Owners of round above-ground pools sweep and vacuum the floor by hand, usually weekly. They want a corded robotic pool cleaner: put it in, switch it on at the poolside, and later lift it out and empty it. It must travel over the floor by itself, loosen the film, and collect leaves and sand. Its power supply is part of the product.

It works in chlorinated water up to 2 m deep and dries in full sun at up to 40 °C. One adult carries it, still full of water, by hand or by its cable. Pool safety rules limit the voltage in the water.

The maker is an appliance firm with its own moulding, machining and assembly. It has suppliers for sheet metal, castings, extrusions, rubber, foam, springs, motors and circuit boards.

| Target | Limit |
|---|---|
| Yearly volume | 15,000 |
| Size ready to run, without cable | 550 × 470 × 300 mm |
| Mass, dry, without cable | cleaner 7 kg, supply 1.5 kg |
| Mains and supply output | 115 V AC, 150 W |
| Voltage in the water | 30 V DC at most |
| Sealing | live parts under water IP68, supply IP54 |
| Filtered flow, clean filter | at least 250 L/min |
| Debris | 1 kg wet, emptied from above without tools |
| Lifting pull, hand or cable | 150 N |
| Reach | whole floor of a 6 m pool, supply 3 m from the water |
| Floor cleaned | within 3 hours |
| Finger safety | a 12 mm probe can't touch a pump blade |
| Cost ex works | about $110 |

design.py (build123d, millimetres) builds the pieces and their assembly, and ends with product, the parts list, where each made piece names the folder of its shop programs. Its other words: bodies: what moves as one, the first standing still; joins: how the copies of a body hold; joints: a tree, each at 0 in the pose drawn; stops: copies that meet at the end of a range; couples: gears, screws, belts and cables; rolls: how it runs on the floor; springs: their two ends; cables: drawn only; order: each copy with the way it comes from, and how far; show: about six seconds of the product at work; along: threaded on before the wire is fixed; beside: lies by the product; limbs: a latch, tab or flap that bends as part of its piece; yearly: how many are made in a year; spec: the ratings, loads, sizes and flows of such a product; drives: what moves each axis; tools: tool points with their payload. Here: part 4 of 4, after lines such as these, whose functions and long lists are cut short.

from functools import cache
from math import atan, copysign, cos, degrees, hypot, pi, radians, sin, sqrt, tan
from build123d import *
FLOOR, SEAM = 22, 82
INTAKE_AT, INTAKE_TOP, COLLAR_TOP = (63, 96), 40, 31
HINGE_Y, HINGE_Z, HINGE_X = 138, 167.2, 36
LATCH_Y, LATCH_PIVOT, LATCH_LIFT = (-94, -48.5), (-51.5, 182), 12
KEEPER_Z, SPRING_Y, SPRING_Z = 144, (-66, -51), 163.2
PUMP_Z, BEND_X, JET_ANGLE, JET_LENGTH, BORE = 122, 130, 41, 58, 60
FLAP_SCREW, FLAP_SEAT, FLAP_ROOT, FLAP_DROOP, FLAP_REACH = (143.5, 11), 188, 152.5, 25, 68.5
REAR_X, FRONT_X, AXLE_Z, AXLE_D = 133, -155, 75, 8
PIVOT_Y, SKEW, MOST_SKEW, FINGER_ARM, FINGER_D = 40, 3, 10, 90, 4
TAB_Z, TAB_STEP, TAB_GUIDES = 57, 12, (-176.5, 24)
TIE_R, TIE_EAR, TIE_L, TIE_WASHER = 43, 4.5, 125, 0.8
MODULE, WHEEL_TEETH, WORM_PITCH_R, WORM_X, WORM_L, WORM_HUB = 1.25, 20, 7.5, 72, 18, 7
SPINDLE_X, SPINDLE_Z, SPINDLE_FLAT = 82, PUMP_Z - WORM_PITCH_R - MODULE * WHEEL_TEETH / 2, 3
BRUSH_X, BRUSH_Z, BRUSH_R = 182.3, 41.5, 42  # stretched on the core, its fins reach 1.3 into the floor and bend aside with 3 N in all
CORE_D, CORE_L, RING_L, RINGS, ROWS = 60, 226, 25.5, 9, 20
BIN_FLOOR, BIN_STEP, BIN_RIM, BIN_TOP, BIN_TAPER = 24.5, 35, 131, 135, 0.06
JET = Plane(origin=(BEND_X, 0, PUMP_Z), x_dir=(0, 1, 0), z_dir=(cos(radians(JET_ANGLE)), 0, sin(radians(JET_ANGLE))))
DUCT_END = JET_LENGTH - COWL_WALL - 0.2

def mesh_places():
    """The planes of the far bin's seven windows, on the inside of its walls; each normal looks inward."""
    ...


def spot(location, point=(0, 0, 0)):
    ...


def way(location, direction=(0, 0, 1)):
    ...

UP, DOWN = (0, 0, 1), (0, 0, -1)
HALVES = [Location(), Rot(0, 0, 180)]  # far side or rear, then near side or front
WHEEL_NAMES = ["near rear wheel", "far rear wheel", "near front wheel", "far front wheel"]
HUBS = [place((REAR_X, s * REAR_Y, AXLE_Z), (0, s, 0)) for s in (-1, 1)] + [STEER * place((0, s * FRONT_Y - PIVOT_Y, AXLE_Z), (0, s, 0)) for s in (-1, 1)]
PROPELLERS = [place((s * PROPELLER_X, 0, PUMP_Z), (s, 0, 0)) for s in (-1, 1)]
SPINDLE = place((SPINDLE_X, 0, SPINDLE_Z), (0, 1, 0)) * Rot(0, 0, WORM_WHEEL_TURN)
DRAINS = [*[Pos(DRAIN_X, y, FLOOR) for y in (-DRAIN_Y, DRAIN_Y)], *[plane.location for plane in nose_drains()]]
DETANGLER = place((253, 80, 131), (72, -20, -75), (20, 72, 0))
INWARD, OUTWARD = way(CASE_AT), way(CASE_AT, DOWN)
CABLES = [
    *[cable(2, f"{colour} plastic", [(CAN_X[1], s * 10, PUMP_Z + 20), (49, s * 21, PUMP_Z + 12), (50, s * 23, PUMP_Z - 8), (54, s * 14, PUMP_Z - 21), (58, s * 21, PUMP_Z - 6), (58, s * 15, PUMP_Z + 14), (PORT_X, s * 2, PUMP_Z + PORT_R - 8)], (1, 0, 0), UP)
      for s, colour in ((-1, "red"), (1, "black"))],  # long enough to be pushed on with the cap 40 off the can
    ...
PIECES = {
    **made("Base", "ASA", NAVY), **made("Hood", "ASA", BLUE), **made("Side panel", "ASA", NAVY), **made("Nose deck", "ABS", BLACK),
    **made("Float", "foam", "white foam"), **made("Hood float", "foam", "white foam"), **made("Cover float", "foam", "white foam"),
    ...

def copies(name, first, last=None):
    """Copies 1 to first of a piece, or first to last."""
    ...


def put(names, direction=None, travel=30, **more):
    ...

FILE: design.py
def group(name, steps, direction=None, travel=30, **more):
    """Built aside, then put in as one."""
    return [{"group": name, "steps": steps}, put(f"@{name}", direction, travel, **more)]


def hinge(name, on, at, axis, **more):
    return {"name": name, "type": "hinge", "on": on, "moves": name, "at": list(at), "axis": list(axis), **more}


X, Y = (1, 0, 0), (0, 1, 0)
SIDES = [(1, 1), (2, -1)]  # a copy's number, and the sign of its side or end
OUT = [way(hub) for hub in HUBS]
PROPELLER_NAMES, WASHERS = ["front propeller", "rear propeller"], [["Wheel washer-1"], ["Wheel washer-2"], ["Drag shim-1", "Drag spring-1", "Drag shim-2"], ["Wheel washer-3"]]
MESHES = 2 * len(mesh_places())
back = lambda direction: [-v for v in direction]

BODIES = {
    "body": ["Base-1"],
    "steering": ["Front axle-1", "Axle carrier-1", "Axle strap-1", *copies("Strap screw", 2), "Axle roller-1", *WASHERS[2], *WASHERS[3], *copies("E-clip", 5, 8)],
    **{name: [f"Wheel-{k}", f"Tyre-{k}", f"Wheel cover-{k}", *copies("Bush", 2 * k - 1, 2 * k)] for k, name in enumerate(WHEEL_NAMES, 1)},
    "pump": ["Motor shaft-1", "Motor armature-1", "Worm-1", "Set screw-1", *[c for name in ("Bearing inner ring", "Clutch hub", "Thrust washer", "Propeller washer", "Propeller screw") for c in copies(name, 2)]],
    **{name: [f"Propeller-{k}", f"Clutch shell-{k}"] for k, name in enumerate(PROPELLER_NAMES, 1)},
    "spindle": ["Spindle-1", "Worm wheel-1", "Pulley-1", *copies("E-clip", 9, 10)],
    "brush": ["Brush core-1", "Pulley-2", *copies("Brush ring", RINGS), *copies("Brush end", 2), *copies("Slip hub", 2), *copies("Brush stub", 2), *copies("E-clip", 11, 14)],
    "tab": ["Steering tab-1"],
    "lid": ["Lid-1", "Latch spring-1"],
    "latch": ["Latch-1", *copies("Latch pin", 2)],
    "basket": ["Basket-1", *copies("Basket cover", 2), *copies("Cover float", 2), *copies("Filter mesh", MESHES), *copies("Intake flap", 2)],
    "detangler": ["Detangler grip-1"],
}

JOINS = [
    *[[f"Tyre-{k}", f"Wheel-{k}", "press"] for k in range(1, 5)],
    *[[f"Wheel cover-{k}", f"Wheel-{k}", "snap"] for k in range(1, 5)],
    # The bushes' 0.09 of press lies within the moulds' scatter: what holds a loose one is the clip over its flange
    *[[f"Bush-{k}", f"Wheel-{(k + 1) // 2}", "press"] for k in range(1, 9)],
    *[[bush, "Base-1", "press"] for bush in copies("Bush", 11, 12)],
    *[[f"E-clip-{k}", shaft, "snap"] for k, shaft in enumerate(4 * ["Rear axle-1"] + 4 * ["Front axle-1"] + 2 * ["Spindle-1"] + 2 * ["Brush stub-1"] + 2 * ["Brush stub-2"], 1)],
    ["Motor stator-1", "Motor can-1", "glue"], ["Motor armature-1", "Motor shaft-1", "glue"],
    *[[f"{ring}-{k}", seat, "press"] for k in (1, 2) for ring, seat in (("Shaft seal", f"Motor cap-{k}"), ("Bearing inner ring", "Motor shaft-1"), ("Clutch shell", f"Propeller-{k}"))],
    ["Motor saddle-1", "Motor can-1", "clamp"], ["Axle strap-1", "Front axle-1", "clamp"],
    *[[ring, "Brush core-1", "press"] for ring in copies("Brush ring", RINGS)],
    *[[end, "Brush core-1", "glue"] for end in copies("Brush end", 2)],
    *[[f"Left duct-{k}", f"Right duct-{k}", "glue"] for k in (1, 2)],
    *[[f"Float-{k}", f"Side panel-{k}", "press"] for k in (1, 2)], *[[f"Cover float-{k}", f"Basket cover-{k}", "press"] for k in (1, 2)], *[[block, "Hood-1", "glue"] for block in copies("Hood float", 2)],
    *[[intake, "Base-1", "snap"] for intake in copies("Intake", 2)],
    *[[f"Drain flap-{k}", "Base-1" if k < 3 else "Nose deck-1", "snap"] for k in range(1, len(DRAINS) + 1)],
    *[[f"Inlet grille-{k}", f"{side} duct-{k}", "snap"] for k in (1, 2) for side in ("Left", "Right")],
    *[[flap, "Basket-1", "snap"] for flap in copies("Intake flap", 2)],
    *[[cover, "Basket-1", "rests"] for cover in copies("Basket cover", 2)],
    *[[mesh, "Basket-1", "weld"] for mesh in copies("Filter mesh", MESHES)],
    *[[pin, "Hood-1", "press"] for pin in copies("Hinge pin", 2)], *[[pin, "Latch-1", "press"] for pin in copies("Latch pin", 2)], ["Strain relief-1", "Hood-1", "snap"], ["Cable anchor-1", "Strain relief-1", "press"], ["Cable ferrule-1", "Cable anchor-1", "press"],
    *[[cone, "Detangler sleeve-1", "glue"] for cone in copies("Detangler cone", 2)],
    ["Supply panel-1", "Supply bezel-1", "glue"], ["Supply bezel-1", "Supply case-1", "glue"], *[[stud, "Supply case-1", "glue"] for stud in copies("Key stud", 2)],
    ["Fuse cap-1", "Fuse holder-1", "press"],
    ["Cable plug-1", "Socket-1", "press"],  # it is pushed in and locked by a twist of its ring
    ["Supply strap-1", "Supply bezel-1", "snap"], ["Supply strap-1", "Supply back-1", "snap"],
]

JOINTS = [
    hinge("pump", "body", (0, 0, PUMP_Z), X),
    *[hinge(name, "pump", spot(at), X, holds_by=[f"Clutch shell-{k}", f"Clutch hub-{k}"]) for k, (name, at) in enumerate(zip(PROPELLER_NAMES, PROPELLERS), 1)],
    hinge("spindle", "body", (SPINDLE_X, 0, SPINDLE_Z), Y),
    hinge("brush", "body", (BRUSH_X, 0, BRUSH_Z), Y),
    # The drag spring's 20 N brake the near wheel with 43 N mm; on its longer arm that swings the axle with 120 N mm against 40: straight going forward, askew going back.
    hinge("steering", "body", (FRONT_X, PIVOT_Y, AXLE_Z), DOWN, range=[-SKEW, MOST_SKEW - SKEW], holds_by="load"),
    *[hinge(name, "steering" if "front" in name else "body", spot(hub), back(out) if out[1] < 0 else out) for name, hub, out in zip(WHEEL_NAMES, HUBS, OUT)],
    {"name": "tab", "type": "slide", "on": "body", "moves": "tab", "at": [TAB_GUIDES[0], 0, TAB_Z], "axis": [0, -1, 0], "range": [0, 2 * TAB_STEP], "after": {"steering": -SKEW}, "holds_by": ["Friction pad-1", "Steering tab-1"]},
    hinge("lid", "body", (0, HINGE_Y, HINGE_Z), (-1, 0, 0), range=[0, 100], after={"latch": LATCH_LIFT}, holds_by="hand"),
    hinge("latch", "lid", (0, *LATCH_PIVOT), (-1, 0, 0), range=[0, LATCH_LIFT]),
    {"name": "basket", "type": "slide", "on": "body", "moves": "basket", "at": [0, 0, BIN_TOP], "axis": list(UP), "range": [0, 180], "after": {"lid": 100}, "comes_out": True, "holds_by": "hand"},
    hinge("detangler", "body", spot(DETANGLER), way(DETANGLER)),
]

LIMBS = [
    *[{"name": f"{end} jet flap", "of": f"Outlet flap-{k}", "box": [[FLAP_ROOT + 1, -40, 140], [230, 40, 200]], "at": [s * (FLAP_ROOT + 1), 0, FLAP_SEAT + 0.5], "axis": [0, -s, 0], "range": [-25.5, 55]} for (k, s), end in zip(SIDES, ("rear", "front"))],
    *[{"name": f"{end} intake flap", "of": f"Intake flap-{k}", "box": [[-17, -17, -1], [20, 17, 2]], "at": [s * (INTAKE_AT[0] - 17), s * INTAKE_AT[1], INTAKE_TOP + 2.5], "axis": [0, -s, 0], "range": [0, 80]} for (k, s), end in zip(SIDES, ("far", "near"))],
    *[{"name": f"{end} drain flap", "of": f"Drain flap-{k}", "box": [[-6, -31, -1], [8, 31, 2]], "at": spot(at, (-6, 0, -0.5)), "axis": way(at, Y), "range": [0, 45]}
      for k, (at, end) in enumerate(zip(DRAINS, ("near", "far", "near nose", "far nose", "deck")), 1)],
]

MOTOR = [
    put("Motor can-1"), put("Motor stator-1", X, 100),
    *group("rotor", [put("Motor shaft-1"), put("Motor armature-1", X, 170), *[put([f"Bearing outer ring-{k}", f"Bearing inner ring-{k}"], (-s, 0, 0), 75) for k, s in SIDES]], (-1, 0, 0), 180),  # pressed on by their inner rings
    *[step for k, s in ((1, -1), (2, 1)) for step in group(f"cap {k}", [
        put(f"Motor cap-{k}"), *[put("Wave washer-1", X)][:2 - k], put(f"Can seal-{k}", (-s, 0, 0), 10), put("Motor socket-1" if s > 0 else "Test plug-1", UP, 15)], (s, 0, 0), 90)],
    put(copies("Tie rod", 4), (-1, 0, 0), TIE_L), *[put(copies(name, 4 * k - 3, 4 * k), (-s, 0, 0)) for k, s in SIDES for name in ("Tie washer", "Tie nut")],  # the nuts take 0.5 N m
    *[put(f"Shaft seal-{k}", (-s, 0, 0), 65) for k, s in SIDES],  # over a sleeve that covers the flats
    put("Worm-1", X, 50), put("Set screw-1", UP, 10),
    *[step for k, s in ((1, -1), (2, 1)) for step in (
        put(f"Thrust washer-{k}", (s, 0, 0), 20), *group(f"propeller {k}", [put(f"Propeller-{k}"), put([f"Clutch shell-{k}", f"Clutch hub-{k}"], (-s, 0, 0), 20)], (s, 0, 0), 20),
        put(f"Propeller washer-{k}", (s, 0, 0), 20), put(f"Propeller screw-{k}", (s, 0, 0), 20))],
]

HOOD = [
    put("Hood-1"), put(copies("Cowl", 2), UP, 100), put(copies("Cowl screw", 4), DOWN, 100), put(copies("Outlet flap", 2), UP), put(copies("Flap screw", 4), UP),
    put("Handle-1", UP), put(copies("Handle screw", 4), DOWN, 120), put("Strain relief-1", UP, 15), *group("anchor", [put("Cable anchor-1"), put("Cable ferrule-1", DOWN, 15)], DOWN, 130),
    *[step for k, s in SIDES for step in (
        *group(f"side {k}", [put(f"Side panel-{k}"), put(f"Float-{k}", (0, -s, 0))], DOWN, 90), put(f"Upper trim-{k}", (0, s, 0)),
        put(copies("Trim screw", 2 * k - 1, 2 * k) + copies("Panel screw", 2 * k - 1, 2 * k), (0, -s, 0), 20))],
    put(copies("Hood float", 2), DOWN, 100),
]

POWER_SUPPLY = [
    put("Supply case-1"), put("Fuse holder-1", INWARD, 40), put("Lock nut-1", OUTWARD, 100), put("Supply bezel-1", INWARD), put(copies("Bezel screw", 3), OUTWARD, 100),
    put(copies("Key stud", 2), OUTWARD, 100), put("Control board-1", OUTWARD, 100), put(copies("Board screw", 5), OUTWARD, 100), put("Supply panel-1", INWARD), put("Fuse cap-1", INWARD),
    *group("supply back", [put("Supply back-1"), put("Supply gasket-1", INWARD, 50), put(["Cord gland-1", "Socket-1"], OUTWARD), put(["Lock nut-2", "Socket nut-1"], INWARD),
                           put("Heat sink-1", OUTWARD), put("Converter-1", INWARD, 45), put(copies("Sink screw", 4) + copies("Converter screw", 4), INWARD, 50),
                           *[put(f"Earth {name}-1", INWARD, 50) for name in ("washer", "lug", "screw")], put("Mains cover-1", INWARD, 45), put(copies("Cord screw", 2), INWARD)], OUTWARD, 60),
    put(copies("Case screw", 4), OUTWARD, 70), put("Fin guard-1", OUTWARD, 40), put(copies("Fin guard screw", 4), OUTWARD), put("Supply strap-1", UP), put("Cable plug-1", OUTWARD),
]

ORDER = [
    put("Base-1"), put(copies("Intake", 2) + copies("Drain flap", 2), DOWN, 20), *[put(f"Bush-{k + 10}", (0, -s, 0), 15) for k, s in SIDES],
    put("Steering tab-1", UP, 80), *[put(copies(name, 2), UP, 60) for name in ("Friction pad", "Tab washer", "Tab screw")],
    put("Axle carrier-1", UP, 60), put("Axle roller-1", UP, 60), put("Front axle-1", OUT[2], 400), put("Axle strap-1", UP), put(copies("Strap screw", 2), UP),
    *group("deck", [put("Nose deck-1"), *[put(f"Drain flap-{k}", way(at, DOWN), 10) for k, at in enumerate(DRAINS[2:], 3)]], UP, 100), put(copies("Deck screw", 4), UP, 70),
    *group("roller", [put("Brush core-1"), *[put(f"Brush ring-{k}", Y, 240) for k in range(1, RINGS + 1)], put("Brush end-1", (0, -1, 0)), put("Brush end-2", Y), put("Slip hub-1", (0, -1, 0)), put("Slip hub-2", Y)], DOWN, 90),
    put("Belt slipper-1", UP, 100), put("Slipper screw-1", UP, 100), put("Pulley-2", UP, 100), put("Belt-1", in_place="wound"),  # an endless belt, laid round this pulley now and over the spindle's later
    put("Brush stub-1", (0, -1, 0), 65), put("Brush stub-2", Y, 65), put(copies("E-clip", 11, 14), X, 50),
    put("Cradle-1", UP, 100), put(copies("Cradle screw", 5), UP, 100),
    *group("reducer", [put("Spindle-1"), put("Bush-9", Y), put("Worm wheel-1", Y), put("Bush-10", (0, -1, 0)), put("Pulley-1", (0, -1, 0)), put(copies("E-clip", 9, 10), way(SPINDLE, X), 12)], UP, 60),
    *group("motor", MOTOR, UP, 100), put(["Gear cover-1", "Motor clamp-1", "Motor saddle-1"], UP, 60), put(copies("Gear cover screw", 4) + copies("Clamp screw", 4), UP, 60),
    put("Rear axle-1", (0, -1, 0), 400), put("Belt guard-1", UP, 100), put("Guard screw-1", UP, 100),
    *[step for k, s in SIDES for step in group(f"duct {k}", [put(f"Right duct-{k}"), put(f"Left duct-{k}", (0, -s, 0), 10)], path=[[s * 20, 0, 0], [0, 0, 100]])],
    put(copies("Inlet grille", 2), UP, 80), put("Motor plug-1", UP, 10), *group("hood", HOOD, UP, 120), put(copies("Body screw", 7), DOWN, 120),
    put(copies("Lower trim", 2), DOWN), put(copies("Skid", 2), DOWN), put(copies("Skid screw", 2), DOWN),
    *[step for k, out in enumerate(OUT, 1) for step in (
        put(f"E-clip-{2 * k - 1}", way(HUBS[k - 1], (-1, 0, 0)), 12),
        *group(f"wheel {k}", [put(f"Wheel-{k}"), put(f"Bush-{2 * k - 1}", back(out), 10), put(f"Bush-{2 * k}", out, 20), put(f"Tyre-{k}", back(out), 50)], out, 45),
        *[put(washer, out, 15) for washer in WASHERS[k - 1]], put(f"E-clip-{2 * k}", way(HUBS[k - 1], (-1, 0, 0)), 12), put(f"Wheel cover-{k}", out))],
    *group("basket", [put("Basket-1"), put(copies("Intake flap", 2), UP, 100),
                      *[put(f"Filter mesh-{k}", way(half * at.location), 10) for k, (half, at) in enumerate([(half, at) for half in HALVES for at in mesh_places()], 1)], put(copies("Basket cover", 2), UP, 10), put(copies("Cover float", 2), UP)], UP, 180),
    put("Lid-1", UP, 60), put("Hinge pin-1", (-1, 0, 0), 60), put("Hinge pin-2", X, 60), put("Latch spring-1", UP, 40),
    put("Latch-1", path=[[0, -3.2, 0], [0, 0, 8], [0, -0.8, 0], [0, 0, 60]]),  # a blade holds the spring back while the hook goes past it
    *[put(f"Latch pin-{k}", path=[[s * 12, 0, 0], [0, -10, -8], [0, -45, 0], [0, 0, 40]]) for k, s in SIDES],
    *group("detangler", [put("Detangler sleeve-1"), put("Detangler cone-1", way(DETANGLER, DOWN)), put("Detangler grip-1", way(DETANGLER), 140), put("Detangler cone-2", way(DETANGLER))], X, 100),
    *group("supply", POWER_SUPPLY, UP, 200), put("Mains plug-1", UP),
]

product = {
    "name": "MRT1000 robotic pool cleaner",
    "yearly": 15000,
    "pieces": PIECES,
    "bodies": BODIES,
    "joins": JOINS,
    "joints": JOINTS,
    "limbs": LIMBS,
    "stops": [
        {"joint": "steering", "at": -SKEW, "between": ["Front axle-1", "Base-1"]}, {"joint": "steering", "at": MOST_SKEW - SKEW, "between": ["Axle carrier-1", "Steering tab-1"]},
        *[{"joint": "tab", "at": at, "between": ["Steering tab-1", "Base-1"]} for at in (0, 2 * TAB_STEP)],
        {"joint": "lid", "at": 0, "between": ["Lid-1", "Hood-1"]}, {"joint": "latch", "at": 0, "between": ["Latch-1", "Lid-1"]}, {"joint": "basket", "at": 0, "between": ["Basket-1", "Base-1"]},
    ],
    "couples": [
        {"follows": "spindle", "drive": "pump", "ratio": -1 / WHEEL_TEETH, "between": ["Worm wheel-1", "Worm-1"]},
        {"follows": "brush", "drive": "spindle", "between": ["Pulley-2", "Pulley-1"], "belt": "Belt-1"},
    ],
    "springs": [{"copy": "Latch spring-1", "from": ["lid", [0, SPRING_Y[0], SPRING_Z]], "to": ["latch", [0, SPRING_Y[1], SPRING_Z]]}],
    "rolls": {"along": [-1, 0, 0], "wheels": [[name, f"Tyre-{k}"] for k, name in enumerate(WHEEL_NAMES, 1)]},
    "drives": [{"joint": "pump", "by": ["Motor stator-1", "Motor armature-1"], "rated": 0.35, "peak": 0.5, "speed": 18000, "brake": False}],  # the converter's current limit sets the peak
    "tools": [{"on": "Basket-1", "at": [0, 0, 80], "payload_kg": 1}],
    # Mains, 115 V 1.5 A: plug, cord, clamp, and the converter's fused terminals, all under the mains cover; the earth core ends on the heat sink's stud, and is linked on to the converter.
    # 30 V 5 A: converter, front fuse, header J1 of the control board. A diode and a capacitor hold up the relays' coils and the 5 V step-down converter.
    # Pump motor, 30 V 4.6 A either way: relays K1 and K2, header J2, socket, plug, floating cable, motor plug, brush card; back through MOSFET Q3 and the shunt.
    # Q3 ramps the motor up under the converter's limit and lets it coast to rest before a relay moves, so the contacts switch no current.
    # The on/off key turns Q3 off and then drops both relays; the shunt stops the motor when stalled or dry. It has no brake or encoder.
    # The heat sink sheds the converter's 9 W at 24 K over the air, and the sun adds 16 K: 80 C in the sun on a day of 40 C. The fin guard slows the air, so this is to be tested. The supply needs an outlet with a ground-fault breaker.
    # The controller needs its timing program, which isn't written
    "cables": CABLES,
    "order": ORDER,
    "beside": ["Supply case-1"],
    "show": [
        {"move": {"front jet flap": 50, "rear jet flap": -25.5, "far intake flap": 60, "near intake flap": 60, "steering": MOST_SKEW - SKEW}, "seconds": 0.6},
        {"move": {"roll": -350, "pump": -7200, "rear propeller": 7200}, "seconds": 2, "steady": True},
        {"move": {"front jet flap": -25.5, "rear jet flap": 50, "steering": -SKEW}, "seconds": 0.6},
        {"move": {"roll": -60, "pump": 0, "front propeller": -7200}, "seconds": 1.8, "steady": True},
        {"move": {"front jet flap": 0, "rear jet flap": 0, "far intake flap": 0, "near intake flap": 0, "latch": LATCH_LIFT}, "seconds": 0.4},
        {"move": {"lid": 100}, "seconds": 0.8},
        {"move": {"basket": 150, "tab": 2 * TAB_STEP}, "seconds": 0.8},
    ],
    "spec": {
        "grams": 7200,  # an estimate: 6 kg for the cleaner and 1.2 kg for its supply, without the cables
        "volts": 115, "watts": 150, "ip": 68,  # IP68 is the motor's; the supply's is IP54
        "work": [{"drive": "pump", "by": "motor", "out": "brush", "travel": 360 / WHEEL_TEETH, "newtons": 600, "rated": 350}],
        "loads": [{"joint": "brush", "newton_metres": 0.6}, {"on": "Handle-1", "newtons": 150, "way": list(UP)}, {"on": "Cable ferrule-1", "newtons": 150, "way": list(UP)}],  # handle or cable lifts it full of water
        "flows": [{"of": "water", "bar": 0.095, "in": [s * INTAKE_AT[0], s * INTAKE_AT[1], FLOOR + 4], "out": spot(half * JET.location, (0, 0, DUCT_END - 4)), "open": {f"{intake} intake flap": 80, f"{jet} jet flap": 55}}
                  for s, half, intake, jet in zip((1, -1), HALVES, ("far", "near"), ("rear", "front"))],
    },
}
